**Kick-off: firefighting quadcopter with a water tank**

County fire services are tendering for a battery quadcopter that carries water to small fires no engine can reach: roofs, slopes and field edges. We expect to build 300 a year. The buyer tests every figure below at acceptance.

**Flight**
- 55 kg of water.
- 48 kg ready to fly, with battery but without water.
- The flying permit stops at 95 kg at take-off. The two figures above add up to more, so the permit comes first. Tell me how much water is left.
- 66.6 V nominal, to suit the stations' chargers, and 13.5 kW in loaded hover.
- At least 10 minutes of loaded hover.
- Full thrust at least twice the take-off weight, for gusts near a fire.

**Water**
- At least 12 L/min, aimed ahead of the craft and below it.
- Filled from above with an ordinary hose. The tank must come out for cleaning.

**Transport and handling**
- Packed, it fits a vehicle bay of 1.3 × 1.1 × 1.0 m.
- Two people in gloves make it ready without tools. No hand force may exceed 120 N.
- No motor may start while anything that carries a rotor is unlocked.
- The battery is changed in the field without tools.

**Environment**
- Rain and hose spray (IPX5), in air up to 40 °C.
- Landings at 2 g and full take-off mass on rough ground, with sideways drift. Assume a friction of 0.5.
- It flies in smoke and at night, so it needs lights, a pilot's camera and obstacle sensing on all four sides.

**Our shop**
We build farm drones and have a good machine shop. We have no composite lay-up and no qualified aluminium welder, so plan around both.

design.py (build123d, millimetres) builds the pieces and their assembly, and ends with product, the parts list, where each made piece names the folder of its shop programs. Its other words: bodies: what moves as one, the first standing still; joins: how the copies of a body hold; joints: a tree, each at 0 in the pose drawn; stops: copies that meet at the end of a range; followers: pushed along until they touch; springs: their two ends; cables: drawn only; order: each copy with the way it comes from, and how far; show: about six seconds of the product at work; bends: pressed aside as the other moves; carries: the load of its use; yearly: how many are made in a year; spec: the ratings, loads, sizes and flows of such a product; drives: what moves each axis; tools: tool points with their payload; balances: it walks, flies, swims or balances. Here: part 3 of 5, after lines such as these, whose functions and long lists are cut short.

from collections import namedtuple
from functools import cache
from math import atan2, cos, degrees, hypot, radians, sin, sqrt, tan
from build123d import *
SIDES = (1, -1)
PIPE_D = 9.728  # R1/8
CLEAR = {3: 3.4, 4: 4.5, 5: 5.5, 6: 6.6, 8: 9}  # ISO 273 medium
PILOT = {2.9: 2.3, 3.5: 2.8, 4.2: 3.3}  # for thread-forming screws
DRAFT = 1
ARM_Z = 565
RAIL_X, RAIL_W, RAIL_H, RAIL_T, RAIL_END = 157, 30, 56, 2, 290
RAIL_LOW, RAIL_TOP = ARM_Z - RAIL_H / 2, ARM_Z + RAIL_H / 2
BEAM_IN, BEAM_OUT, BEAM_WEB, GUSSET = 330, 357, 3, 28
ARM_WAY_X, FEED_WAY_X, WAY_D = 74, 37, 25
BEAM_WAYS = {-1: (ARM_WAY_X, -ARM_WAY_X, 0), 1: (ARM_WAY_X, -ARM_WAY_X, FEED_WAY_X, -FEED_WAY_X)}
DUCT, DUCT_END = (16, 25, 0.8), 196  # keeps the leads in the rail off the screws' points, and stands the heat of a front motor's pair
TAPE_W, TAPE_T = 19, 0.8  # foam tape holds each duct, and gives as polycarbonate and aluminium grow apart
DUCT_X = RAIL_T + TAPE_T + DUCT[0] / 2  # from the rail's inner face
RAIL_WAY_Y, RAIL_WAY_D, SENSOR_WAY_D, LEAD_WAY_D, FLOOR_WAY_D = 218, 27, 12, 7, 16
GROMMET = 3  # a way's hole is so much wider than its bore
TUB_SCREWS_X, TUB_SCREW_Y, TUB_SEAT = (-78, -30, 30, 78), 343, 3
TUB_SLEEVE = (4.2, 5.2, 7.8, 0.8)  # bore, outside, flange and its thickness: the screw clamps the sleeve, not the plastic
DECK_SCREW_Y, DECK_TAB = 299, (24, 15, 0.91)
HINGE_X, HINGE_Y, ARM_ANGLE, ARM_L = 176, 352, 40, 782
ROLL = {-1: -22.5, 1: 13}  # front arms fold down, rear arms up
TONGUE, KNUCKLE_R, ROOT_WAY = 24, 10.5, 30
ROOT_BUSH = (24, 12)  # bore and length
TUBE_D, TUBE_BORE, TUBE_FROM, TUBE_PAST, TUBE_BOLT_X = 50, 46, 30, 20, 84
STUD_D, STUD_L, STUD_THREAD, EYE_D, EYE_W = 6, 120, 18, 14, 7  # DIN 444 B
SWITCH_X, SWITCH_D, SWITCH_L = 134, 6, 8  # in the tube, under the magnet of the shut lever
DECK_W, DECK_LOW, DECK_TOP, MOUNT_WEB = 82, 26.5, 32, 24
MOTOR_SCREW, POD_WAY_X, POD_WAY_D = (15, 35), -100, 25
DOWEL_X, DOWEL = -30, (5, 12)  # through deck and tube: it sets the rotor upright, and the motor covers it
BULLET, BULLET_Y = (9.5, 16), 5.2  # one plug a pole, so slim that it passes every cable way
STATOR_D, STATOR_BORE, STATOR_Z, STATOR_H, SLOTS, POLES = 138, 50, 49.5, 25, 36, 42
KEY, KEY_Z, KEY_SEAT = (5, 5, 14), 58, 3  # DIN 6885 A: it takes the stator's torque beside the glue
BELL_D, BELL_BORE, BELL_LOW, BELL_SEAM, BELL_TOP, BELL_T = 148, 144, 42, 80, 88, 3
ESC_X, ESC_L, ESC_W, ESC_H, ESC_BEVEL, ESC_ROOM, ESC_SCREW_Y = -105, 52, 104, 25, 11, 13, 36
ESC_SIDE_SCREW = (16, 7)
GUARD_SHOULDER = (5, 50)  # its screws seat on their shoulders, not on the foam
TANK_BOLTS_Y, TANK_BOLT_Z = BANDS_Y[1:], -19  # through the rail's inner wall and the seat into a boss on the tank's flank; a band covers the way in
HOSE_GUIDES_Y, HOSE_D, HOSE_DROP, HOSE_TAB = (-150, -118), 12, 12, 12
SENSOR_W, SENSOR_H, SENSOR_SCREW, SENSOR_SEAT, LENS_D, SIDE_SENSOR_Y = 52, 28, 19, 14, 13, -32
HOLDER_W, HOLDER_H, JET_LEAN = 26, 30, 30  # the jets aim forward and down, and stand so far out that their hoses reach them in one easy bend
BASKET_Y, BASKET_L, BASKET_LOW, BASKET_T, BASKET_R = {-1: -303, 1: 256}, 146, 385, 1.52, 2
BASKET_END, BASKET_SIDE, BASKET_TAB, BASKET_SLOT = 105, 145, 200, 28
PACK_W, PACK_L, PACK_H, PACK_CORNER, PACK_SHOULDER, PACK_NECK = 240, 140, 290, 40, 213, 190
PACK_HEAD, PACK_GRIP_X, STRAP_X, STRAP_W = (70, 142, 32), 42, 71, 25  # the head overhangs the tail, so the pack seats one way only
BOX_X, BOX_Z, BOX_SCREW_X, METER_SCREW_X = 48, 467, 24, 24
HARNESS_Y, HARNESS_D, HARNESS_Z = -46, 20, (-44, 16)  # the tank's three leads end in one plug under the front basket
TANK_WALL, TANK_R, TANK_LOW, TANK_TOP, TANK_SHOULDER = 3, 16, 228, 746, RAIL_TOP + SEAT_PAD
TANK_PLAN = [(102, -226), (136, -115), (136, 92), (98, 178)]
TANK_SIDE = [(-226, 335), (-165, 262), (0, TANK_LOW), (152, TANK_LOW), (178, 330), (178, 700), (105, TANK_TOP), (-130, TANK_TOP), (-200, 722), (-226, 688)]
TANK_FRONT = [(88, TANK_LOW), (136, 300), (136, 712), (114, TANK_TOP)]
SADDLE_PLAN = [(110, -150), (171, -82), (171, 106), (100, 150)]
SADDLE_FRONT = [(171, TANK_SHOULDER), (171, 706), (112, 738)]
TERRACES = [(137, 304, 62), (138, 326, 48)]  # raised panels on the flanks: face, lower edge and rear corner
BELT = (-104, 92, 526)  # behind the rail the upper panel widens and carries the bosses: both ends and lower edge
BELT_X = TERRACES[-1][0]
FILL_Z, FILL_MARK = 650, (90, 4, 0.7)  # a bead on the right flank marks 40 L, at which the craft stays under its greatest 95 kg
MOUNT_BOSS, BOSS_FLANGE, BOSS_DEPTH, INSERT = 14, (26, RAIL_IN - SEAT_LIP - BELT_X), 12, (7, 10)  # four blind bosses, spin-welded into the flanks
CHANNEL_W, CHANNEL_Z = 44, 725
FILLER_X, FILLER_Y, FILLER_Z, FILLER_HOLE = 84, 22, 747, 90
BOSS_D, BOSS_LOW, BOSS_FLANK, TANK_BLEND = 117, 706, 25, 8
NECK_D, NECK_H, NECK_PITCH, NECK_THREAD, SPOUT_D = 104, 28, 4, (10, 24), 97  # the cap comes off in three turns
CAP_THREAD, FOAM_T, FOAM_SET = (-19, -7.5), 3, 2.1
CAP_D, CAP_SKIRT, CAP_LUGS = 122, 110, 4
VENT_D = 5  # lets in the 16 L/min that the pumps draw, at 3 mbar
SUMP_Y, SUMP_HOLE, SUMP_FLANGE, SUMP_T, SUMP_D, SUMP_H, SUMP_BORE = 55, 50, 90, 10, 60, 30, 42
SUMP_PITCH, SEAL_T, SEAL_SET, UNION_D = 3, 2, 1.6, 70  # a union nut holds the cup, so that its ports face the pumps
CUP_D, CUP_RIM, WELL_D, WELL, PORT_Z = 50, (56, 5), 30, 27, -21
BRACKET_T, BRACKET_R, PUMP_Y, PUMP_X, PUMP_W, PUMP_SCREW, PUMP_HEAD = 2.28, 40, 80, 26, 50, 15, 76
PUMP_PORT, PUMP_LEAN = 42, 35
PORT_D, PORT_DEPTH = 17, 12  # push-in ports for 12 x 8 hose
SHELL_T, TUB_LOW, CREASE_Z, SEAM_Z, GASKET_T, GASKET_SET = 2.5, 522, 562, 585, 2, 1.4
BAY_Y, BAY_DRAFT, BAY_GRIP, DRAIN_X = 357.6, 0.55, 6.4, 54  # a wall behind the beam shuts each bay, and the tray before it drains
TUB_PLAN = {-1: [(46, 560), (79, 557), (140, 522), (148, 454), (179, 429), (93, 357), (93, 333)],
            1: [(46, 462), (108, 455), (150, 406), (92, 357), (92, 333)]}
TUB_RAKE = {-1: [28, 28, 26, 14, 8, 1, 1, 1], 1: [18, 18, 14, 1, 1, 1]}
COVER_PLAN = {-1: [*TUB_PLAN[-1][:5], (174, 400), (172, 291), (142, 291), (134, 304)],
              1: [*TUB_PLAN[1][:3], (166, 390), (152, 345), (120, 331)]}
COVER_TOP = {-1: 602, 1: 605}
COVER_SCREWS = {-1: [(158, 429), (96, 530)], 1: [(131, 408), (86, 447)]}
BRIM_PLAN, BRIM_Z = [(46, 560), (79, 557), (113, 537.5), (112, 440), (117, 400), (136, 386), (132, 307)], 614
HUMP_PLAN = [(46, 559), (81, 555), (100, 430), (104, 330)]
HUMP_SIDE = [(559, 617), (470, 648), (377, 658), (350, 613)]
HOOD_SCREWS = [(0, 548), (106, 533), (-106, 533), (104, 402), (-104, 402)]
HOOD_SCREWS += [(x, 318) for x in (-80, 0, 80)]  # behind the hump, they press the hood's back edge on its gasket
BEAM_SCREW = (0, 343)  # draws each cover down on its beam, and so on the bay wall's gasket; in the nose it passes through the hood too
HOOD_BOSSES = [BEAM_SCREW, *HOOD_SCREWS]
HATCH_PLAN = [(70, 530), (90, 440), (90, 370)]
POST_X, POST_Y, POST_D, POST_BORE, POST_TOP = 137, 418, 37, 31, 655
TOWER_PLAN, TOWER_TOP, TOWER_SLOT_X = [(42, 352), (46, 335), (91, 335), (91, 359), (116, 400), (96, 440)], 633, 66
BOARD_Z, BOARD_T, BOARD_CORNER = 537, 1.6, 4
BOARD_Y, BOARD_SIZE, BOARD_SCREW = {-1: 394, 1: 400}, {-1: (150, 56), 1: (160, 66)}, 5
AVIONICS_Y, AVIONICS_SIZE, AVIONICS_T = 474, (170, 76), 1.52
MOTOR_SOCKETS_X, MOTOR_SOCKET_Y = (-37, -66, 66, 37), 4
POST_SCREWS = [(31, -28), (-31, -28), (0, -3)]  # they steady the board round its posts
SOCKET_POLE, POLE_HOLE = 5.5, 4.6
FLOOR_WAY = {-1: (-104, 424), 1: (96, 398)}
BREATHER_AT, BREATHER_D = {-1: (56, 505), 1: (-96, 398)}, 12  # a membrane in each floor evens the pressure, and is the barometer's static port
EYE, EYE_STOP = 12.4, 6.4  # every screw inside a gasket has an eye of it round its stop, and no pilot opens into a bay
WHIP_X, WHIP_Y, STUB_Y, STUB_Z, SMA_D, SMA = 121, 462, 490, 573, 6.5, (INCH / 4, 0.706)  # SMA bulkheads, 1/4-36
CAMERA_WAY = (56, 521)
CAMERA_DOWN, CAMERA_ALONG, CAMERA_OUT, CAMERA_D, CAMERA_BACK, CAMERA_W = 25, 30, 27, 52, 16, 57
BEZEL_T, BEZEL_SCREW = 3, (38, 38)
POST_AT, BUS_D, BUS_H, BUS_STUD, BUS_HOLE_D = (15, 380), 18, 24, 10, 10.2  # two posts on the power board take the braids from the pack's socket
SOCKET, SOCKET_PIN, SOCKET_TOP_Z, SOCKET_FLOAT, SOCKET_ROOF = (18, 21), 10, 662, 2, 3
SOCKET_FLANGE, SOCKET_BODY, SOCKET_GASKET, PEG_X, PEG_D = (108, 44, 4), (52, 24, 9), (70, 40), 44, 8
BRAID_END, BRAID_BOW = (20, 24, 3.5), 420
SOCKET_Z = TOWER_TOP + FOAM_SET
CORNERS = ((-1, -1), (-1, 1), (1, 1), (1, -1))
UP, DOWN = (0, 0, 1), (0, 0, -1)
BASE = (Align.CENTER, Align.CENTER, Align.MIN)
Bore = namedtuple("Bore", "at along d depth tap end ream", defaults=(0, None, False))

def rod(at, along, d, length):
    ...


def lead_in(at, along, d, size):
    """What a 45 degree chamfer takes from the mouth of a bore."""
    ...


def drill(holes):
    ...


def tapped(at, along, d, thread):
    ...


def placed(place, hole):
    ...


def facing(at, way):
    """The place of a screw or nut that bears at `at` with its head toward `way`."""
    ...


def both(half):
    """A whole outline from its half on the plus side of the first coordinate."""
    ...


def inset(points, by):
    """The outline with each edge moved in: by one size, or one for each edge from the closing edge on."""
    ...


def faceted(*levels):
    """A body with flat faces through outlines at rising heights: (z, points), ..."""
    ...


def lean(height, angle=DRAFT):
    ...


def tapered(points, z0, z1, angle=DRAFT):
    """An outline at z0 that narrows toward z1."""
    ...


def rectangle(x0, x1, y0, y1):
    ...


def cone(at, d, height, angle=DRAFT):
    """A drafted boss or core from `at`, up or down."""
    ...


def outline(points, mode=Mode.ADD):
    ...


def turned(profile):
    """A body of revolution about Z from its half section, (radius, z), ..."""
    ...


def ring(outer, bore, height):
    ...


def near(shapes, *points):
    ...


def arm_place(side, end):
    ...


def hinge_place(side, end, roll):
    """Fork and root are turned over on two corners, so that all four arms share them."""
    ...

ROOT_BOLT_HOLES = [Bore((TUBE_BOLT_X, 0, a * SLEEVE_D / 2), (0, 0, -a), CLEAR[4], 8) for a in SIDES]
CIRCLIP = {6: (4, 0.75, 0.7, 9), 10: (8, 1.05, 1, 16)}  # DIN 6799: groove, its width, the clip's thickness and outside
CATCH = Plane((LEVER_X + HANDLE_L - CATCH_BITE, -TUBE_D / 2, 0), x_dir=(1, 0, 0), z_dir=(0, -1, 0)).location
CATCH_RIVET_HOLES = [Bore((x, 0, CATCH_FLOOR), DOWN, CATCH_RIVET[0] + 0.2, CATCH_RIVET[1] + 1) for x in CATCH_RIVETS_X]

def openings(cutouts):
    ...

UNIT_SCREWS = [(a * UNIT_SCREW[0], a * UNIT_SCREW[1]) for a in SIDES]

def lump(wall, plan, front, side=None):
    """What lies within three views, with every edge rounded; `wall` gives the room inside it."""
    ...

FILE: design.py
@cache
def tank_body(wall=0):
    with BuildPart() as part:
        add(lump(wall, TANK_PLAN, TANK_FRONT, TANK_SIDE))
        add(lump(wall, SADDLE_PLAN, SADDLE_FRONT))
        fillet(part.edges(Select.NEW), TANK_BLEND + wall)
        with BuildSketch(Plane.XZ) as channel:
            outline(inset(both([(CHANNEL_W / 2, CHANNEL_Z), (CHANNEL_W / 2 + 45, CHANNEL_Z + 45)]), -wall))
            fillet(channel.vertices().group_by(Axis.Y)[0], 10 + wall)
        extrude(amount=300, both=True, mode=Mode.SUBTRACT)
        fillet(part.edges(Select.NEW), TANK_BLEND - wall)
        with BuildSketch(Plane.XZ.shift_origin((FILLER_X, 0, 0)).offset(-FILLER_Y)) as boss:
            outline(inset([(0, BOSS_LOW), (BOSS_D / 2 + lean(FILLER_Z - BOSS_LOW, BOSS_FLANK), BOSS_LOW), (BOSS_D / 2, FILLER_Z), (0, FILLER_Z)], [0, 0, wall, wall]))
            fillet(near(boss.vertices(), (BOSS_D / 2, FILLER_Z)), 6 - wall)
        revolve(axis=Axis((FILLER_X, FILLER_Y, 0), UP))
        top = TANK_SHOULDER + 20
        panels = [(face, [(14 * k - 104, low), (rear, low), (rear + 20, top), (14 * k - 104, top)]) for k, (face, low, rear) in enumerate(TERRACES)]
        for face, panel in [*panels, (BELT_X, rectangle(*BELT, top))]:
            panel = inset(panel, 0.35 * wall)
            add([Plane.YZ.location * faceted((a * (face - wall - 4), panel), (a * (face - wall), inset(panel, 5))) for a in SIDES])
        if not wall:
            (length, height, proud), flank = FILL_MARK, -SADDLE_FRONT[0][0]
            mark = rectangle(-length / 2, length / 2, FILL_Z - height / 2, FILL_Z + height / 2)
            add(Plane.YZ.location * faceted((flank + proud, inset(mark, -1)), (flank - proud, inset(mark, 1))))
    return part.part


TANK_HOLES = [Bore((FILLER_X, FILLER_Y, FILLER_Z), DOWN, FILLER_HOLE, TANK_WALL + 1), Bore((0, SUMP_Y, TANK_LOW), UP, SUMP_HOLE, TANK_WALL + 1)]
TANK_BOSSES = [facing((side * BELT_X, y, ARM_Z + TANK_BOLT_Z), (side, 0, 0)) for side in SIDES for y in TANK_BOLTS_Y]
BOSS_HOLES = [placed(at, Bore((0, 0, 0), DOWN, MOUNT_BOSS + 0.5, TANK_WALL + 1, end="flat")) for at in TANK_BOSSES]


def make_tank():
    with BuildPart() as part:
        add(tank_body())
        add(tank_body(TANK_WALL), mode=Mode.SUBTRACT)
        drill(TANK_HOLES + BOSS_HOLES)
    return part.part


BOSS_OUT = [(0, -BOSS_DEPTH), (MOUNT_BOSS / 2 - 1, -BOSS_DEPTH), (MOUNT_BOSS / 2, 1 - BOSS_DEPTH), (MOUNT_BOSS / 2, 0), (BOSS_FLANGE[0] / 2, 0), (BOSS_FLANGE[0] / 2, BOSS_FLANGE[1] - 1.5),
            (BOSS_FLANGE[0] / 2 - 1.5, BOSS_FLANGE[1])]
BOSS_IN = [(INSERT[0] / 2, BOSS_FLANGE[1]), (INSERT[0] / 2, 3 - BOSS_DEPTH), (0, 3 - BOSS_DEPTH)]


def make_tank_boss():
    return turned(BOSS_OUT + BOSS_IN)

NECK_ROOT = NECK_D / 2 - 2.8
NECK_OUT = [(FILLER_HOLE / 2 - 0.8, -5), (FILLER_HOLE / 2 - 0.2, -4.4), (FILLER_HOLE / 2 - 0.2, 0), (CAP_SKIRT / 2, 0), (CAP_SKIRT / 2, 4), (NECK_ROOT, 4),
            (NECK_ROOT, NECK_THREAD[0]), (NECK_D / 2, NECK_THREAD[0]), (NECK_D / 2, NECK_THREAD[1]), (SPOUT_D / 2, NECK_THREAD[1]), (SPOUT_D / 2, NECK_H)]
NECK_IN = [(SPOUT_D / 2 - 4.5, NECK_H), (SPOUT_D / 2 - 4.5, 8), (FILLER_HOLE / 2 - 4, 3), (FILLER_HOLE / 2 - 4, -5)]


def make_filler_neck():
    return turned(NECK_OUT + NECK_IN)


CAP_DEPTH, CAP_RIM = 24, -10
CAP_VENT = Bore((0, 0, 9), DOWN, VENT_D + GROMMET, 3.2)


def make_filler_cap(blank=0):
    """z = 0 is the land that presses the seal. `blank`: the bore as it is moulded."""
    r, mouth = CAP_D / 2, NECK_D / 2 + 0.3
    bore = [(blank / 2, -CAP_DEPTH), (blank / 2 - lean(CAP_DEPTH, 0.6), 0)] if blank else [(mouth, -CAP_DEPTH), (mouth, CAP_THREAD[0]), (NECK_D / 2, CAP_THREAD[0]), (NECK_D / 2, 0)]
    with BuildPart() as part:
        add(turned([(0, 9), (r - 22, 7), (r - 20.5, 5.5), (r - 18, 5), (r - 15, 3), (r - 2, 3), (r - 0.15, 1), (r, CAP_RIM), (r - 2.2, CAP_RIM), (r - 2.6, 0), (CAP_SKIRT / 2 - 0.2, 0),
                    (CAP_SKIRT / 2 - 0.5, -CAP_DEPTH), *bore, (r - 17, 0), (r - 23, 4.2), (0, 6.2)]))
        with BuildPart(mode=Mode.PRIVATE) as horn:
            for z, middle, length, width in ((2, 0, 17, 4.6), (13, 2, 6, 3.6)):
                with BuildSketch(Plane.XY.offset(z)):
                    with Locations((middle, 0)):
                        SlotOverall(length, width)
            loft()
            fillet(horn.edges().group_by(Axis.Z)[-1], 1.4)
        with PolarLocations(r - 10, CAP_LUGS, -8):
            add(horn.part)
        if not blank:
            drill([CAP_VENT])
    return part.part


def make_filler_seal():
    return ring(NECK_D + 0.3, SPOUT_D - 11, FOAM_T)


SUMP_OUT = [(SUMP_D / 2 - 1.5, -SUMP_H), (SUMP_D / 2, 1.5 - SUMP_H), (SUMP_D / 2, -SUMP_T - 6), (SUMP_D / 2 - 2.2, -SUMP_T - 6), (SUMP_D / 2 - 2.2, -SUMP_T), (SUMP_FLANGE / 2, -SUMP_T),
            (SUMP_FLANGE / 2, 0), (SUMP_HOLE / 2 - 0.2, 0), (SUMP_HOLE / 2 - 0.2, TANK_WALL - 0.6), (SUMP_HOLE / 2 - 0.8, TANK_WALL)]
SUMP_IN = [(SUMP_BORE / 2, TANK_WALL), (SUMP_BORE / 2, -SUMP_H)]
BRACKET_SCREWS = [(BRACKET_R * cos(radians(a)), BRACKET_R * sin(radians(a))) for a in (45, 135, 225, 315)]
SUMP_HOLES = [Bore((x, y, -SUMP_T), UP, PILOT[3.5], SUMP_T - 2.5, end="point") for x, y in BRACKET_SCREWS]


def make_sump_neck():
    with BuildPart() as part:
        add(turned(SUMP_OUT + SUMP_IN))
        drill(SUMP_HOLES)
    return part.part


SUMP_CAP_OUT = [(0, -WELL - 5), (CUP_D / 2 - 2, -WELL - 5), (CUP_D / 2, -WELL - 3), (CUP_D / 2, -CUP_RIM[1]), (CUP_RIM[0] / 2, -CUP_RIM[1]), (CUP_RIM[0] / 2, 0)]
SUMP_CAP_IN = [(WELL_D / 2, 0), (WELL_D / 2, -WELL), (0, -WELL)]
PORTS = [Rot(0, 0, a) * facing((CUP_D / 2, 0, PORT_Z), (1, 0, 0)) for a in (0, 180, 270)]
PORT_HOLES = [placed(port, Bore((0, 0, 0), DOWN, PIPE_D, 11, tap=11)) for port in PORTS]
UNION_LOW, UNION_TOP = -CUP_RIM[1] - 4, 14
UNION_OUT = [(UNION_D / 2 - 1, UNION_LOW), (UNION_D / 2, UNION_LOW + 1), (UNION_D / 2, UNION_TOP)]
UNION_IN = [(SUMP_D / 2, UNION_TOP), (SUMP_D / 2, -CUP_RIM[1]), (CUP_D / 2 + 0.2, -CUP_RIM[1]), (CUP_D / 2 + 0.2, UNION_LOW)]


def make_sump_cap():
    with BuildPart() as part:
        add(turned(SUMP_CAP_OUT + SUMP_CAP_IN))
        drill(PORT_HOLES)
    return part.part


def make_sump_nut():
    return turned(UNION_OUT + UNION_IN)


def make_sump_seal():
    return ring(CUP_RIM[0] - 2, SUMP_BORE + 1.6, SEAL_T)


PUMP_SCREWS = [(a * PUMP_X, PUMP_Y + b * PUMP_SCREW) for a in SIDES for b in SIDES]


def make_pump_bracket():
    with BuildPart() as part:
        with BuildSketch() as plan:
            outline(rectangle(-BRACKET_R, BRACKET_R, -BRACKET_R, PUMP_Y + PUMP_SCREW + 8))
            fillet(plan.vertices(), 8)
            openings([(0, 0, SUMP_D + 2, 0), *((x, y, 3.9, 0) for x, y in BRACKET_SCREWS), *((x, y, CLEAR[4], 0) for x, y in PUMP_SCREWS)])
        extrude(amount=BRACKET_T)
    return part.part


# ---------------------------------------------------------------- nose and tail, drawn at +y and at their true height

def grid(y, size, edge=BOARD_SCREW):
    return [(a * (size[0] / 2 - edge), y + b * (size[1] / 2 - edge)) for a in SIDES for b in SIDES]


def pairs(points):
    return [(a * x, y) for x, y in points for a in SIDES]


def tub_body(end, wall=0):
    """The tub's outside, or with `wall` the room in it."""
    rim, rake = both(TUB_PLAN[end]), TUB_RAKE[end] + TUB_RAKE[end][-2:0:-1]
    crease, drop = inset(rim, lean(SEAM_Z - CREASE_Z)), CREASE_Z - TUB_LOW
    if not wall:
        return faceted((TUB_LOW, inset(crease, rake)), (CREASE_Z, crease), (SEAM_Z, rim))
    return faceted((TUB_LOW + wall, inset(crease, [r * (1 - wall / drop) + wall * hypot(1, r / drop) for r in rake])),
                   (CREASE_Z + 1, inset(crease, wall)), (SEAM_Z, inset(rim, wall)))


def camera_face():
    """On the nose's raked face, at the crease: Y runs down the rake and Z outward."""
    rake, drop = TUB_RAKE[-1][0], CREASE_Z - TUB_LOW
    return Plane((0, TUB_PLAN[-1][0][1] - lean(SEAM_Z - CREASE_Z), CREASE_Z), x_dir=(1, 0, 0), z_dir=(0, drop, -rake)).location


def stub_place():
    """On the nose's left cheek, with Z outward."""
    (x0, y0), (x1, y1) = TUB_PLAN[-1][2:4]
    x = x0 + (x1 - x0) * (STUB_Y - y0) / (y1 - y0) - lean(SEAM_Z - STUB_Z)
    out = Vector(y1 - y0, x1 - x0, 0).normalized() - Vector(0, 0, lean(1))
    return Plane((-x, STUB_Y, STUB_Z), x_dir=out.cross(Vector(UP)), z_dir=out).location


def tub_bosses(end):
    return grid(BOARD_Y[end], BOARD_SIZE[end]) + (grid(AVIONICS_Y, AVIONICS_SIZE) if end < 0 else [(x, BOARD_Y[end] + y) for x, y in POST_SCREWS])


def bay_wall(edge, root):
    return tapered(rectangle(-120, 120, BAY_Y, BAY_Y + SHELL_T), edge, root, -BAY_DRAFT)


def bay_holes(end):
    return [Bore((x, BEAM_OUT - 1, ARM_Z), (0, 1, 0), WAY_D + GROMMET, 5.5) for x in BEAM_WAYS[end]]


NOSE_JIG_HOLES = [*(placed(camera_face(), Bore((a * BEZEL_SCREW[0], BEZEL_SCREW[1], 0), DOWN, CLEAR[3], 4)) for a in SIDES),
                  placed(stub_place(), Bore((0, 0, 0), DOWN, SMA_D, 4))]


def tub_floor_holes(end):
    ways = [(*FLOOR_WAY[end], FLOOR_WAY_D + GROMMET), (*BREATHER_AT[end], BREATHER_D), *((a * DRAIN_X, TUB_SCREW_Y, 5) for a in SIDES)]
    ways += [(-CAMERA_WAY[0], CAMERA_WAY[1], LEAD_WAY_D + GROMMET), (WHIP_X, WHIP_Y, SMA_D), (-WHIP_X, WHIP_Y, SMA_D)] * (end < 0)
    return [*(Bore((x, y, TUB_LOW), UP, d, SHELL_T) for x, y, d in ways), *(Bore((x, TUB_SCREW_Y, RAIL_LOW), DOWN, TUB_SLEEVE[1] + 0.4, TUB_SEAT) for x in TUB_SCREWS_X)]


def beam_notch():
    return tapered(rectangle(-120, 120, 300, BEAM_OUT + 0.3), RAIL_LOW, SEAM_Z + 1, -DRAFT)


def make_tub(end, drilled=True):
    floor = TUB_LOW + 1
    with BuildPart() as part:
        add(tub_body(end))
        add(tub_body(end, SHELL_T), mode=Mode.SUBTRACT)
        add(beam_notch(), mode=Mode.SUBTRACT)
        add(bay_wall(SEAM_Z, floor) & tub_body(end, 1))
        add(tapered(rectangle(-200, 200, 300, 600), SEAM_Z - GASKET_SET, SEAM_Z + 1), mode=Mode.SUBTRACT)  # the cover seats on the bosses
        add([cone((x, TUB_SCREW_Y, floor), 13.5, RAIL_LOW - floor) for x in TUB_SCREWS_X])
        add([cone((x, TUB_SCREW_Y, TUB_LOW), 8.8, RAIL_LOW - TUB_SEAT - TUB_LOW) for x in TUB_SCREWS_X], mode=Mode.SUBTRACT)
        add([cone((x, y, floor), 7, BOARD_Z - floor) for x, y in tub_bosses(end)])
        add([cone((x, y, BOARD_Z), PILOT[2.9], -12, 0.6) for x, y in tub_bosses(end)], mode=Mode.SUBTRACT)
        add([cone((x, y, floor), EYE + 0.4, SEAM_Z - GASKET_SET - floor, 0.6) & tub_body(end, 1) for x, y in pairs(COVER_SCREWS[end])])
        add([cone((x, y, SEAM_Z - GASKET_SET), EYE_STOP, GASKET_SET) for x, y in pairs(COVER_SCREWS[end])])
        add([cone((x, y, z), d, depth, 0.6) for x, y in pairs(COVER_SCREWS[end]) for z, d, depth in ((SEAM_Z, PILOT[3.5], -13), (TUB_LOW, 8, SEAM_Z - 15.5 - TUB_LOW))], mode=Mode.SUBTRACT)
        drill(tub_floor_holes(end) + (bay_holes(end) + NOSE_JIG_HOLES * (end < 0)) * drilled)
    return part.part


def make_nose_tub():
    return make_tub(-1)


def make_tail_tub():
    return make_tub(1)


def gasket(rim, width, screws):
    """A strip inside the rim, with an eye on a tab for each screw."""
    with BuildPart() as part:
        with BuildSketch():
            add(rim)
            add(offset(rim, -width, kind=Kind.INTERSECTION, mode=Mode.PRIVATE), mode=Mode.SUBTRACT)
            for at in screws:
                way = rim.wire().closest_points(at)[0] - Vector(at)
                with Locations(at):
                    Circle(EYE / 2)
                    Rectangle(way.length, EYE, degrees(atan2(way.Y, way.X)), align=(Align.MIN, Align.CENTER))
                    Circle(EYE_STOP / 2 + 0.1, mode=Mode.SUBTRACT)
            add(rim, mode=Mode.INTERSECT)
        extrude(amount=GASKET_T)
    return part.part


def make_seam_gasket(end):
    with BuildSketch() as rim:
        outline(both(TUB_PLAN[end]))
        outline(rectangle(-200, 200, 300, BAY_Y), Mode.SUBTRACT)
    return gasket(rim.sketch, 4, pairs(COVER_SCREWS[end]))


def make_nose_gasket():
    return make_seam_gasket(-1)


def make_tail_gasket():
    return make_seam_gasket(1)


def cover_body(end):
    return tapered(both(COVER_PLAN[end]), SEAM_Z, COVER_TOP[end])


def cover_blank(end):
    """A plate over the forks, with a skirt that meets the tub and a rib that stands on the beam."""
    under, corner = COVER_TOP[end] - SHELL_T, TUB_PLAN[end][-3]
    skirt = both(TUB_PLAN[end])
    behind = [corner, *TUB_PLAN[end][-2:], *((-x, y) for x, y in TUB_PLAN[end][:-3:-1]), (-corner[0], corner[1]), (-220, corner[1] + 10), (-220, 250), (220, 250), (220, corner[1] + 10)]
    with BuildPart() as part:
        add(cover_body(end))
        add(tapered(inset(skirt, SHELL_T), SEAM_Z, under), mode=Mode.SUBTRACT)
        add(faceted((SEAM_Z, inset(behind, -0.3)), (under, behind)), mode=Mode.SUBTRACT)
        add(tapered(rectangle(-120, 120, 300, BEAM_OUT + 0.6), SEAM_Z, RAIL_TOP), mode=Mode.SUBTRACT)
        add(bay_wall(SEAM_Z, under + 1) & tapered(inset(skirt, 0.5), SEAM_Z, under + 1))
        add([cone((x, y, under + 1), 12.5, SEAM_Z - under - 1) & cover_body(end) for x, y in pairs(COVER_SCREWS[end])])
        add(cone((*BEAM_SCREW, under + 1), 7, RAIL_TOP - under - 1))
    return part.part


def cover_pockets(end):
    return [cone((x, y, SEAM_Z + 3), 7.2, 30, -DRAFT) for x, y in pairs(COVER_SCREWS[end])]


def cover_holes(end):
    holes = [Bore((x, y, SEAM_Z), UP, 3.8, 3) for x, y in pairs(COVER_SCREWS[end])]
    holes += [Bore((*BEAM_SCREW, RAIL_TOP), UP, 3.2, (HOOD_LOW if end < 0 else COVER_TOP[end]) - RAIL_TOP)]
    return holes + [Bore((a * RAIL_X, DECK_SCREW_Y, RAIL_TOP), UP, CLEAR[4], COVER_TOP[end] - RAIL_TOP) for a in SIDES if end < 0]


HOOD_LOW = COVER_TOP[-1] + GASKET_SET


def antenna_posts(d, top, angle):
    return [cone((a * POST_X, POST_Y, COVER_TOP[-1] - SHELL_T), d, top - COVER_TOP[-1] + SHELL_T, angle) for a in SIDES]


def make_nose_deck():
    top = COVER_TOP[-1]
    with BuildPart() as part:
        add(cover_blank(-1))
        add(antenna_posts(POST_D, POST_TOP, 2.5))
        add(antenna_posts(POST_BORE, POST_TOP - 2, 1.5), mode=Mode.SUBTRACT)
        add([cone((a * RAIL_X, DECK_SCREW_Y, top - 1), 10, RAIL_TOP - top + 1) for a in SIDES])
        add([cone((x, y, top - 1), 6.5, -7.5) for x, y in HOOD_SCREWS])
        add([cone((x, y, top), EYE_STOP, GASKET_SET) for x, y in HOOD_BOSSES])  # stops for the gasket's squeeze
        add([cone((x, y, HOOD_LOW), PILOT[2.9], -8, 0.6) for x, y in HOOD_SCREWS], mode=Mode.SUBTRACT)
        add(cover_pockets(-1), mode=Mode.SUBTRACT)
        add(tapered(both(HATCH_PLAN), top - SHELL_T, top, -DRAFT), mode=Mode.SUBTRACT)
        drill(cover_holes(-1))
    return part.part


def make_deck_tab():
    """Spreads the screw's load over the end of the deck."""
    with BuildPart() as part:
        with BuildSketch():
            RectangleRounded(*DECK_TAB[:2], 2)
            Circle(CLEAR[4] / 2, mode=Mode.SUBTRACT)
        extrude(amount=DECK_TAB[2])
    return part.part


HOOD_HOLES = [Bore((x, y, HOOD_LOW), UP, 3.2, 3) for x, y in HOOD_BOSSES]


def hood_body(wall=0):
    (y0, z0), (y1, z1), (y2, z2), (y3, z3) = HUMP_SIDE
    with BuildPart() as hump:
        with BuildSketch(Plane.YZ):
            with BuildLine():
                ThreePointArc((y0, z0), (y1, z1), (y2, z2))
                Polyline((y2, z2), (y3 - 8, z3 - 10), (y3 - 8, 590), (y0, 590), (y0, z0))
            make_face()
            if wall:
                offset(amount=-wall, kind=Kind.INTERSECTION)
        extrude(amount=120, both=True)
        add(tapered(inset(both(HUMP_PLAN), wall + 0.4), BRIM_Z - 4, z2 + 1, 4), mode=Mode.INTERSECT)
    with BuildPart() as part:
        add(tapered(inset(both(BRIM_PLAN), wall + 0.4), HOOD_LOW, BRIM_Z - wall, 2))
        add(hump.part)
    return part.part


def make_nose_hood():
    with BuildPart() as part:
        add(hood_body())
        add(hood_body(SHELL_T), mode=Mode.SUBTRACT)
        add([cone((x, y, 640), 12, HOOD_LOW - 640, 0.6) & hood_body(1) + tapered(both(BRIM_PLAN), HOOD_LOW, HOOD_LOW + 1) for x, y in HOOD_BOSSES])
        add([cone((x, y, HOOD_LOW + 3), 6, 30, -DRAFT) for x, y in HOOD_BOSSES], mode=Mode.SUBTRACT)
        add([Pos(x, y) * Rot(0, 0, 90 - 60 * (1 if x > 0 else -1)) * tapered(rectangle(0, 12, -3, 3), HOOD_LOW + 3, BRIM_Z + 1, -DRAFT) for x, y in HOOD_SCREWS[1:3]], mode=Mode.SUBTRACT)
        drill(HOOD_HOLES)
    return part.part


def make_hood_gasket():
    with BuildSketch() as rim:
        outline(inset(both(BRIM_PLAN), 0.7))
    return gasket(rim.sketch, 4.3, HOOD_BOSSES)


def tower_body(wall=0):
    plan = both(TOWER_PLAN)
    rake = [0.6, 0.6, 0.6, 10, 12, 14, 18]
    rake = rake + rake[-2:0:-1]
    low, rise = COVER_TOP[1] - SHELL_T, TOWER_TOP - COVER_TOP[1] + SHELL_T
    return faceted((low, inset(plan, [wall * hypot(1, r / rise) for r in rake])),
                   (TOWER_TOP - wall, inset(plan, [r * (1 - wall / rise) + wall * hypot(1, r / rise) for r in rake])))


PEG_TOP = SOCKET_Z + SOCKET_FLANGE[2]
SOCKET_WAY = [size + 2 * SOCKET_FLOAT + 1 for size in SOCKET_BODY[:2]]


def make_socket_gasket():
    with BuildPart() as part:
        with BuildSketch():
            RectangleRounded(*SOCKET_GASKET, 8)
            RectangleRounded(SOCKET_WAY[0] + 1, SOCKET_WAY[1] + 1, 4, mode=Mode.SUBTRACT)
        extrude(amount=FOAM_T)
    return part.part


def make_tail_cover():
    with BuildPart() as part:
        add(cover_blank(1))
        add(tower_body())
        add(tower_body(SHELL_T), mode=Mode.SUBTRACT)
        add(bay_wall(SEAM_Z, TOWER_TOP) & tower_body(1))
        y = TOWER_PLAN[1][1]
        add([tapered(rectangle(x - 2.5, x + 2.5, y - 2, y + 1.3), COVER_TOP[1] + 2, TOWER_TOP + 1, -DRAFT) for x in (TOWER_SLOT_X, -TOWER_SLOT_X)], mode=Mode.SUBTRACT)
        add(cover_pockets(1), mode=Mode.SUBTRACT)
        with BuildSketch(Plane.XY.offset(TOWER_TOP - SHELL_T)):
            with Locations((0, POST_AT[1])):
                RectangleRounded(*SOCKET_WAY, 4)
        extrude(amount=SHELL_T, taper=-DRAFT, mode=Mode.SUBTRACT)
        for x, y in pairs([(PEG_X, POST_AT[1])]):
            add([cone((x, y, TOWER_TOP - 1), PEG_D + 0.2, height) for height in (PEG_TOP - TOWER_TOP + 1, -4.5)])
            add(cone((x, y, PEG_TOP), PILOT[4.2], -9.5, 0.6), mode=Mode.SUBTRACT)
        drill(cover_holes(1))
    return part.part


BEZEL_EAR = CAMERA_W / 2 + 0.1
BEZEL_PIVOT = [Bore((a * (BEZEL_EAR + 5), CAMERA_ALONG, CAMERA_OUT), (-a, 0, 0), CLEAR[4], 6) for a in SIDES]


def make_camera_bezel():
    with BuildPart() as part:
        with BuildSketch():
            outline(both([(34, 1), (45, 44)]))
            outline(both([(29.5, 5.5), (33.5, 20), (BEZEL_EAR, 20), (BEZEL_EAR, 44)]), Mode.SUBTRACT)
        extrude(amount=BEZEL_T)
        for a in SIDES:
            with BuildSketch(Plane.YZ.offset(a * BEZEL_EAR)):
                outline([(20, 0), (41, 0), (CAMERA_ALONG + 7, CAMERA_OUT), (CAMERA_ALONG - 7, CAMERA_OUT)])
                with Locations((CAMERA_ALONG, CAMERA_OUT)):
                    Circle(7)
            extrude(amount=a * 4)
        drill(Bore((a * BEZEL_SCREW[0], BEZEL_SCREW[1], 0), UP, CLEAR[3], BEZEL_T) for a in SIDES)
        drill(BEZEL_PIVOT)
    return part.part


def make_plate(size, thickness, holes=()):
    with BuildPart() as part:
        with BuildSketch():
            RectangleRounded(*size, BOARD_CORNER)
            openings([*((x, y, 3.2, 0) for x, y in grid(0, size)), *holes])
        extrude(amount=thickness)
    return part.part


def make_avionics_plate():
    return make_plate(AVIONICS_SIZE, AVIONICS_T)


def make_signal_board():
    return make_plate(BOARD_SIZE[-1], BOARD_T)


def make_power_board():
    poles = [(x + a * SOCKET_POLE, MOTOR_SOCKET_Y, POLE_HOLE, 0) for x in MOTOR_SOCKETS_X for a in SIDES]
    posts = [(x, y - BOARD_Y[1], BUS_HOLE_D, 0) for x, y in pairs([POST_AT])]
    return make_plate(BOARD_SIZE[1], BOARD_T, [*poles, *posts, *((x, y, 3.2, 0) for x, y in POST_SCREWS)])


BUS_POST = [(0, -8), (BUS_STUD / 2 - 0.6, -8), (BUS_STUD / 2, -7.4), (BUS_STUD / 2, -1.5), (4.3, -1.5), (4.3, 0), (BUS_D / 2, 0), (BUS_D / 2, BUS_H - 0.5), (BUS_D / 2 - 0.5, BUS_H), (0, BUS_H)]
BUS_HOLE = tapped((0, 0, BUS_H), DOWN, 8, 15)


def make_bus_post():
    with BuildPart() as part:
        add(turned(BUS_POST))
        drill([BUS_HOLE])
    return part.part


# ---------------------------------------------------------------- standard parts and bought units

CAP_HEAD = {3: (5.5, 2.5), 4: (7, 3), 5: (8.5, 4), 6: (10, 5), 8: (13, 6)}  # ISO 4762: head, key
BUTTON_HEAD = {3: (5.7, 2), 4: (7.6, 2.5), 5: (9.5, 3)}  # ISO 7380: head, key
PAN_HEAD = {2.9: (5.5, 2.4), 3.5: (6.6, 2.9), 4.2: (8, 3.5)}  # across, high
LOCK_NUT = {3: (5.5, 2.4, 3.9), 4: (7, 3.2, 5), 5: (8, 4.7, 6.2), 6: (10, 5.2, 7)}  # ISO 10511: flats, hexagon, height
THIN_NUT = {10: (16, 5), 12: (18, 6)}  # ISO 4035
M6_WASHER, M8_WASHER = (12, 6.4, 1.6), (16, 8.4, 1.6)  # ISO 7089
WIDE_WASHER = (15, 5.3, 1.2)  # ISO 7093
LOCK_WASHER = (7.6, 4.4, 1.8)  # DIN 25201, a wedge-locking pair for M4


def keyed(profile, key, top, depth):
    with BuildPart() as part:
        add(turned(profile))
        with BuildSketch(Plane.XY.offset(top)):
            RegularPolygon(key / 2, 6, major_radius=False)
        extrude(amount=-depth, mode=Mode.SUBTRACT)
    return part.part


@cache
def cap_screw(d, length):
    r, key = CAP_HEAD[d][0] / 2, CAP_HEAD[d][1]
    return keyed([(0, -length), (0.39 * d, -length), (d / 2, 0.1 * d - length), (d / 2, 0), (r, 0), (r, 0.9 * d), (0.9 * r, d), (0, d)], key, d, 0.55 * d)


@cache
def button_screw(d, length):
    r, key, top = BUTTON_HEAD[d][0] / 2, BUTTON_HEAD[d][1], 0.55 * d
    return keyed([(0, -length), (0.39 * d, -length), (d / 2, 0.1 * d - length), (d / 2, 0), (r, 0), (r, 0.15 * top), (0.88 * r, 0.45 * top), (0.5 * r, top), (0, top)], key, top, 0.3 * d)


@cache
def tapping_screw(d, length):
    r, top = PAN_HEAD[d][0] / 2, PAN_HEAD[d][1]
    with BuildPart() as part:
        add(turned([(0, -length), (0.1 * d, -length), (d / 2, 0.8 * d - length), (d / 2, 0), (r, 0), (r, 0.55 * top), (0.65 * r, top), (0, top)]))
        with Locations((0, 0, top)):
            Box(r, 0.7, top, mode=Mode.SUBTRACT)
            Box(0.7, r, top, mode=Mode.SUBTRACT)
    return part.part


@cache
def nut(d, flats, hexagon, height=0):
    with BuildPart() as part:
        with BuildSketch():
            RegularPolygon(flats / 2, 6, major_radius=False)
        extrude(amount=hexagon)
        if height:
            Cylinder(0.44 * flats, height, align=BASE)
        Hole(d / 2)
    return part.part


def lock_nut(d):
    return nut(d, *LOCK_NUT[d])


def make_arm_tube(side, end):
    """Roll-wrapped carbon, in its arm's coordinates."""
    with BuildPart() as part:
        with BuildSketch(Plane.YZ.offset(TUBE_FROM)):
            Circle(TUBE_D / 2)
            Circle(TUBE_BORE / 2, mode=Mode.SUBTRACT)
        extrude(amount=ARM_L + TUBE_PAST - TUBE_FROM)
        chamfer([edge for edge in part.edges().filter_by(GeomType.CIRCLE) if edge.radius > TUBE_BORE / 2 + 1], 0.5)
        switch = Bore((SWITCH_X, -TUBE_D / 2, 0), (0, 1, 0), SWITCH_D + 0.1, 4)
        drill(placed(arm_place(side, end).inverse() * hinge_place(side, end, ROLL[end]), hole) for hole in (*ROOT_BOLT_HOLES, switch, *(placed(CATCH, hole) for hole in CATCH_RIVET_HOLES)))
        drill([Bore((ARM_L + POD_WAY_X, 0, DECK_TOP), DOWN, POD_WAY_D, 14), Bore((ARM_L + DOWEL_X, 0, DECK_TOP), DOWN, DOWEL[0] + 0.05, 14)])
    return part.part


def make_guard_screw():
    d, length = GUARD_SHOULDER
    return keyed([(0, -length - 6), (1.6, -length - 6), (2, -length - 5.6), (2, -length), (d / 2 - 0.02, -length), (d / 2 - 0.02, 0), (3.5, 0), (3.5, 4), (0, 4)], 3, 4, 2.2)


def make_grommet(bore, wall):
    """Its collar lies on z = 0, and its lip snaps behind the wall."""
    r = (bore + GROMMET) / 2
    return turned([(bore / 2, 1.2), (r + 2, 1.2), (r + 2, 0), (r, 0), (r, -wall), (r + 0.6, -wall), (r - 0.4, -wall - 1.2), (bore / 2, -wall - 1.2)])


def make_cable_seal(way, wall, leads):
    with BuildPart() as part:
        add(make_grommet(way, wall))
        add(rod((0, 0, 1.2), DOWN, way + 1, wall + 2.4))
        drill(Bore((x, y, 1.2), DOWN, d, wall + 2.4) for x, y, d in leads)
    return part.part


def make_duct(side):
    """In its rail's coordinates; it is taped to the inner wall."""
    width, height, wall = DUCT
    x = side * (DUCT_X - RAIL_W / 2)
    with BuildPart() as part:
        with Locations((x, 0, 0)):
            Box(width, 2 * DUCT_END, height)
            Box(width - 2 * wall, 2 * DUCT_END, height - 2 * wall, mode=Mode.SUBTRACT)
        drill([Bore((x, SIDE_SENSOR_Y, 0), (side, 0, 0), SENSOR_WAY_D + GROMMET, width)])
    return part.part


def make_foam_tape():
    with BuildPart() as part:
        Box(TAPE_T, 2 * DUCT_END, TAPE_W)
    return part.part


def make_tub_sleeve():
    """Its flange holds the tub, and its end seats on the frame at z = 0."""
    bore, d, flange, thickness = TUB_SLEEVE
    return turned([(bore / 2, 0), (d / 2, 0), (d / 2, TUB_SEAT), (flange / 2, TUB_SEAT), (flange / 2, TUB_SEAT + thickness), (bore / 2, TUB_SEAT + thickness)])


def make_rivet(d, grip):
    return turned([(0, 1.8), (1.7, 1.2), (2.6, 0), (d / 2, 0), (d / 2, -grip), (2.6, -grip), (1.7, -grip - 1.2), (0, -grip - 1.8)])


def make_latch_stud():
    """An eye bolt along X, with its eye about Z."""
    with BuildPart() as part:
        Cylinder(EYE_D / 2, EYE_W)
        add(rod((0, 0, 0), (1, 0, 0), STUD_D, STUD_L))
        Hole(STUD_D / 2 + 0.01)
    return part.part


def make_circlip(d):
    groove, _, thickness, outside = CIRCLIP[d]
    with BuildPart() as part:
        add(ring(outside, groove, thickness))
        Box(outside, 0.87 * groove, 3 * thickness, align=(Align.MIN, Align.CENTER, Align.CENTER), mode=Mode.SUBTRACT)
    return part.part


def make_root_bush():
    """Its rounded lip is what the leads bend over when the arm is folded."""
    with BuildPart() as part:
        add(ring(ROOT_WAY + 0.08, ROOT_BUSH[0], ROOT_BUSH[1]))
        fillet([edge for edge in part.edges().filter_by(GeomType.CIRCLE) if edge.radius < ROOT_WAY / 2], 2.5)
    return part.part


def disc(d, height):
    with BuildPart() as part:
        Cylinder(d / 2, height, align=BASE)
    return part.part


def case(length, width, height, corner=3):
    with BuildPart() as part:
        with BuildSketch():
            RectangleRounded(length, width, corner)
        extrude(amount=height)
    return part.part


def make_stator():
    with BuildPart() as part:
        with BuildSketch():
            Circle(54)
            with PolarLocations(60, SLOTS):
                Rectangle(16, 4.5)
            with PolarLocations(STATOR_D / 2 - 1.1, SLOTS):
                Rectangle(1.8, 9.5)
            with PolarLocations(38.5, 6, 30):
                Circle(10, mode=Mode.SUBTRACT)
            Circle(STATOR_BORE / 2, mode=Mode.SUBTRACT)
            Rectangle(STATOR_BORE / 2 - KEY_SEAT + KEY[1] + 0.3, KEY[0] + 0.03, align=(Align.MIN, Align.CENTER), mode=Mode.SUBTRACT)
        extrude(amount=STATOR_H)
        with Locations((0, 0, STATOR_H / 2)):
            with PolarLocations(60.5, SLOTS):
                Box(11, 8.8, STATOR_H + 8)  # coils
    return part.part


def make_stator_key():
    with BuildPart() as part:
        with BuildSketch():
            SlotOverall(KEY[2], KEY[0])
        extrude(amount=KEY[1])
    return part.part


def make_magnet_ring():
    with BuildPart() as part:
        add(ring(BELL_D, BELL_BORE, BELL_SEAM - BELL_LOW))
        with BuildSketch(Plane.XY.offset(STATOR_Z - BELL_LOW)):
            with PolarLocations(STATOR_D / 4 + BELL_BORE / 4 + 0.5, POLES):
                Rectangle(3, 8.5)
        extrude(amount=STATOR_H)
    return part.part


ESC_BODY_W = ESC_W - 6.1
ESC_THREADS = [Bore((ESC_SIDE_SCREW[0], a * ESC_BODY_W / 2, ESC_SIDE_SCREW[1] + 0.2), (0, -a, 0), 3, 7) for a in SIDES]


def make_speed_controller():
    with BuildPart() as part:
        add(case(ESC_L - 6, ESC_BODY_W, ESC_ROOM + 0.2, 5))
        drill(ESC_THREADS)
        drill(Bore((0, a * ESC_SCREW_Y, 0), UP, CLEAR[4], ESC_H) for a in SIDES)
        drill(Bore((POD_WAY_X - ESC_X, a * BULLET_Y, 0), UP, 6, 10.5) for a in SIDES)
    return part.part


def make_controller_plug():
    d, length = BULLET
    return turned([(0, -10), (2.5, -10), (3.03, -9), (3.03, 0), (d / 2, 0), (d / 2, length - 3), (3.5, length), (0, length)])

def make_dowel(d, length):
    r = d / 2
    return turned([(0, 0), (r - 0.5, 0), (r, 0.5), (r, length - 0.5), (r - 0.5, length), (0, length)])


def make_position_lamp():
    with BuildPart() as part:
        add(case(48, 22, 3))
        with BuildSketch(Plane.XY.offset(3)):
            RectangleRounded(38, 13, 3)
        extrude(amount=2, taper=20)
    return part.part


def make_obstacle_radar():
    with BuildPart() as part:
        add(case(28, 28, 14))
        add(rod((0, 0, 14), UP, LENS_D, SHELL_T + 0.5))
    return part.part


UNIT_THREADS = [Bore((x, -y, 0), UP, 4, 9) for x, y in UNIT_SCREWS]


def make_floodlight():
    """Shines down; Z points away from its foot, Y up."""
    with BuildPart() as part:
        add(case(34, 52, 14))
        add(case(24, 24, 34))
        with BuildSketch(Plane.XZ.offset(-4)):
            with Locations((0, 65)):
                RectangleRounded(72, 74, 18)
        extrude(amount=26)
        with BuildSketch(Plane.YZ):
            outline([(4, 33), (4, 96), (30, 96), (46, 80), (46, 40), (38, 33)])
        extrude(amount=31.5, both=True)
        with BuildSketch(Plane.YZ):
            outline(rectangle(8, 54, 38, 106))
            outline(rectangle(8, 24, 38, 78), Mode.SUBTRACT)
        gap = extrude(amount=2.4, both=True, mode=Mode.PRIVATE)
        with GridLocations(8, 0, 8, 1):
            add(gap, mode=Mode.SUBTRACT)
        drill([*UNIT_THREADS, Bore((0, -22, 65), (0, 1, 0), 58, 2)])
    return part.part


def make_height_radar():
    with BuildPart() as part:
        add(case(40, 56, 14))
        with Locations((0, 0, 14)):
            add(case(56, 88, 18, 6))
        with Locations((0, 0, 26)):
            add(case(64, 100, 5, 6))
        drill(UNIT_THREADS)
    return part.part


def make_nozzle():
    """A bulkhead fitting with a push-in hose port above and the jet below."""
    return turned([(6, 13), (8.5, 13), (8.5, 0), (6, 0), (6, -HOLDER_H - 7), (4.5, -HOLDER_H - 10), (1.5, -HOLDER_H - 10), (4, -HOLDER_H), (4, 1), (6, 1)])


CAMERA_THREADS = [Bore((a * CAMERA_W / 2, 0, 0), (-a, 0, 0), 4, 9) for a in SIDES]


def make_camera():
    """Looks along Z."""
    r = CAMERA_D / 2
    with BuildPart() as part:
        with BuildSketch(Plane.XZ):
            with BuildLine():
                Polyline((0, 42), (0, -CAMERA_BACK), (r, -CAMERA_BACK), (r, 20), (r - 3, 22))
                RadiusArc((r - 3, 22), (0, 42), -24)
            make_face()
        revolve(axis=Axis.Z)
        add(rod((-CAMERA_W / 2, 0, 0), (1, 0, 0), 13, CAMERA_W))
        drill(CAMERA_THREADS)
    return part.part


def make_whip_antenna():
    """Hangs down from its bulkhead, raked back at the knuckle."""
    with BuildPart() as part:
        add(turned([(0, 9), (SMA[0] / 2, 9), (SMA[0] / 2, 0), (6.5, 0), (6.5, -22), (0, -22)]))
        with Locations(Pos(0, 0, -18) * Rot(-7, 0, 0)):
            add(turned([(0, 0), (5.8, 0), (5.8, -70), (3, -125), (2.4, -178), (0, -178)]))
    return part.part


def make_stub_antenna():
    with BuildPart() as part:
        add(turned([(0, -9), (SMA[0] / 2, -9), (SMA[0] / 2, 0), (4.5, 0), (4.5, 28), (0, 28)]))
        add(rod((0, -5.5, 24), (0, 1, 0), 10, 112))
    return part.part


def make_helix_antenna():
    return disc(27, 48)


def make_flight_controller():
    with BuildPart() as part:
        add(case(72, 50, 14))
        with Locations((0, 0, 14)):
            add(case(38, 38, 8))
    return part.part


def make_radio():
    return case(36, 58, 16)


BOX_THREADS = [Bore((a * BOX_SCREW_X, 12, 0), UP, 4, 9) for a in SIDES]


def make_converter():
    with BuildPart() as part:
        add(case(62, 76, 70))
        with Locations((0, -36, 35)):
            with GridLocations(12, 0, 5, 1):
                Box(3, 12, 66)
        drill(BOX_THREADS)
    return part.part


METER_THREADS = [Bore((a * METER_SCREW_X, 0, 0), UP, 4, 9) for a in SIDES]


def make_flow_meter():
    with BuildPart() as part:
        add(case(64, 44, 40))
        for y in (-11, 11):
            add(rod((-50, y, 24), (1, 0, 0), PORT_D, 100))
            drill([Bore((-50, y, 24), (1, 0, 0), 8, 100), *(Bore((a * 50, y, 24), (-a, 0, 0), HOSE_D, PORT_DEPTH) for a in SIDES)])
        drill(METER_THREADS)
    return part.part


PUMP_THREADS = [Bore((0, a * PUMP_SCREW, 0), DOWN, 4, 9) for a in SIDES]


def pump_ports(side):
    return (0, -1, 0), (side * sin(radians(PUMP_LEAN)), 0, cos(radians(PUMP_LEAN)))


def make_pump(side):
    """Hangs by its foot at z = 0; the head lies outboard, with the inlet forward and the outlet up."""
    head, axis = side * PUMP_HEAD, -PUMP_W / 2
    with BuildPart() as part:
        add(rod((-side * 22, 0, axis), (side, 0, 0), PUMP_W - 6, 80))
        add(rod((head - side * 18, 0, axis), (side, 0, 0), PUMP_W, 36))
        fillet(part.edges().group_by(Axis.X)[-(side > 0)], 6)
        Box(20, 42, 16, align=(Align.CENTER, Align.CENTER, Align.MAX))
        add([rod((head, 0, axis), way, PORT_D, PUMP_PORT) for way in pump_ports(side)])
        for way in map(Vector, pump_ports(side)):
            drill([Bore((head, 0, axis), way, 8, PUMP_PORT), Bore(Vector(head, 0, axis) + way * PUMP_PORT, -way, HOSE_D, PORT_DEPTH)])
        drill(PUMP_THREADS)
    return part.part


def make_hose_fitting():
    with BuildPart() as part:
        add(turned([(3, -8), (PIPE_D / 2, -8), (PIPE_D / 2, 0), (PORT_D / 2, 0), (PORT_D / 2, 20), (HOSE_D / 2, 20), (HOSE_D / 2, 20 - PORT_DEPTH), (3, 20 - PORT_DEPTH)]))
        add(nut(PORT_D - 1, 18, 5))
    return part.part


def make_level_switch():
    with BuildPart() as part:
        add(turned([(0, -17), (3, -14), (3, -8), (PIPE_D / 2, -8), (PIPE_D / 2, 0), (4, 0), (4, 12), (0, 12)]))
        add(nut(8, 13, 5))
    return part.part


def make_insert():
    d, length = INSERT
    return turned([(3, 0), (d / 2, 0), (d / 2, -length), (3, -length)])


def make_harness_socket():
    """Its flange lies under the basket's floor, at z = 0."""
    r, top = HARNESS_D / 2, HARNESS_Z[1]
    return turned([(0, top), (r - 1, top), (r, top - 1), (r, 0), (r + 3, 0), (r + 3, -3), (r, -3), (r, -14), (0, -14)])


def make_harness_plug():
    r, low = HARNESS_D / 2, HARNESS_Z[0]
    return turned([(0, -14), (r - 0.03, -14), (r - 0.03, -4), (r + 3, -4), (r + 3, -20), (r, -23), (r, low + 2), (r - 2, low), (0, low)])


def make_breather():
    """Its head lies on z = 0, and its catches snap behind the floor."""
    r = BREATHER_D / 2
    return turned([(0, 5), (r + 1.5, 5), (r + 2.5, 4), (r + 2.5, 0), (r, 0), (r, -SHELL_T), (r + 0.5, -SHELL_T), (r - 0.5, -SHELL_T - 3), (r - 2, -SHELL_T - 3), (r - 2, 3), (0, 3)])


def make_strainer():
    """Its rim lies between the sump's neck and cap."""
    r, rim = SUMP_BORE / 2 + 0.04, 0.1 - SEAL_SET
    with BuildPart() as part:
        add(turned([(18.4, rim), (r + 0.8, rim), (r + 0.8, 0), (r, 0), (r, 7.5), (r - 0.5, 8), (19, 8), (17, 46), (0, 46), (0, 45.4), (16.4, 45.4)]))
        with Locations((0, 0, 36)):
            with PolarLocations(17, 24):
                Box(5, 2, 15, mode=Mode.SUBTRACT)  # mesh
    return part.part


def make_pack():
    """Its two pins find the socket on the tail as it is lowered into the basket."""
    (x, y), (head_w, head_end, head_h) = (PACK_W / 2, PACK_L / 2), PACK_HEAD
    plan = both([(x, -y), (x, y - PACK_CORNER), (x - PACK_CORNER, y)])
    pins = [Vector(a * POST_AT[0], POST_AT[1] - BASKET_Y[1], SOCKET_TOP_Z + SOCKET_ROOF - BASKET_LOW - BASKET_T) for a in SIDES]
    with BuildPart() as part:
        add(faceted((0, inset(plan, 6)), (8, plan), (PACK_H, plan)))
        with BuildSketch(Plane.XZ):
            outline(both([(x, 0), (x, PACK_SHOULDER), (PACK_NECK / 2, PACK_SHOULDER + 25), (PACK_NECK / 2, PACK_H)]))
        extrude(amount=PACK_L, both=True, mode=Mode.INTERSECT)
        with BuildSketch(Plane.XY.offset(PACK_H)):
            with Locations((0, head_end - y)):
                RectangleRounded(head_w, PACK_L, 10)
        extrude(amount=-head_h)
        with BuildSketch(*(Plane.YZ.shift_origin((0, 0, PACK_H)).offset(a * PACK_GRIP_X) for a in SIDES)):  # a handle for each of two people
            RectangleRounded(116, 88, 18)
            RectangleRounded(96, 64, 10, mode=Mode.SUBTRACT)
        extrude(amount=11, both=True)
        drill(Bore(at, DOWN, SOCKET[0] + 0.6, head_h) for at in pins)
        add([lead_in((at.X, at.Y, PACK_H - head_h), UP, SOCKET[0] + 0.6, 3) for at in pins], mode=Mode.SUBTRACT)
        add([rod(at, DOWN, SOCKET_PIN + 0.06, SOCKET_ROOF + 15) for at in pins])
        drill([Bore((0, 45, PACK_H), DOWN, 14, 1)])  # switch
    return part.part


def make_pack_strap():
    y, wall, top = PACK_L / 2, BASKET_L / 2, PACK_H + BASKET_T
    loop = both([(wall, 0), (wall, BASKET_END + 1), (y, BASKET_END + 40), (y, top)])
    with BuildPart() as part:
        with BuildSketch(Plane.YZ):
            outline(inset(loop, -1.2))
            outline(loop, Mode.SUBTRACT)
        extrude(amount=STRAP_W / 2, both=True)
    return part.part


SOCKET_THREADS = [Bore((a * POST_AT[0], 0, -SOCKET_BODY[2]), UP, 8, 14) for a in SIDES]


def make_pack_socket():
    """Its flange lies on z = 0, with a terminal under each tower."""
    r, top, pin = SOCKET[0] / 2, SOCKET_TOP_Z - SOCKET_Z, SOCKET_PIN / 2
    tower = turned([(0, 0), (r, 0), (r, top - 1.5), (r - 1.5, top), (pin + 1, top), (pin, top - 1), (pin, top - SOCKET[1]), (0, top - SOCKET[1])])
    with BuildPart() as part:
        add(case(*SOCKET_FLANGE, 10))
        with Locations((0, 0, -SOCKET_BODY[2])):
            add(case(*SOCKET_BODY))
        with Locations(*pairs([(POST_AT[0], 0)])):
            add(tower)
        drill([*SOCKET_THREADS, *(Bore((a * PEG_X, 0, 0), UP, PEG_D + 2 * SOCKET_FLOAT + 0.2, SOCKET_FLANGE[2]) for a in SIDES)])
    return part.part


def make_braid_end():
    width, length, thickness = BRAID_END
    with BuildPart() as part:
        with Locations((0, (length - width) / 2)):
            Box(width, length, thickness, align=BASE)
        Hole(8.5 / 2)
    return part.part


def make_motor_socket():
    with BuildPart() as part:
        add(case(22, 12, 12, 5))
        with Locations((0, 0, 4)):
            add(case(19, 9, 8, 3.5), mode=Mode.SUBTRACT)
        with Locations((SOCKET_POLE, 0, 0), (-SOCKET_POLE, 0, 0)):
            Cylinder(POLE_HOLE / 2 - 0.1, 3, align=(Align.CENTER, Align.CENTER, Align.MAX))
    return part.part


def make_motor_plug():
    with BuildPart() as part:
        add(case(22, 12, 8, 5))
        with Locations((0, 0, -7.5)):
            add(case(19.06, 9.06, 8, 3.53))  # the contacts' grip
        with Locations((0, -3, 8)):
            add(case(22, 20, 12))
    return part.part


# ---------------------------------------------------------------- where each copy stands

FLIP = Rot(180, 0, 0)
ARMS = [arm_place(side, end) for side, end in CORNERS]
HINGES = [hinge_place(side, end, ROLL[end]) for side, end in CORNERS]
UPRIGHT = [FLIP if side == end else Pos() for side, end in CORNERS]
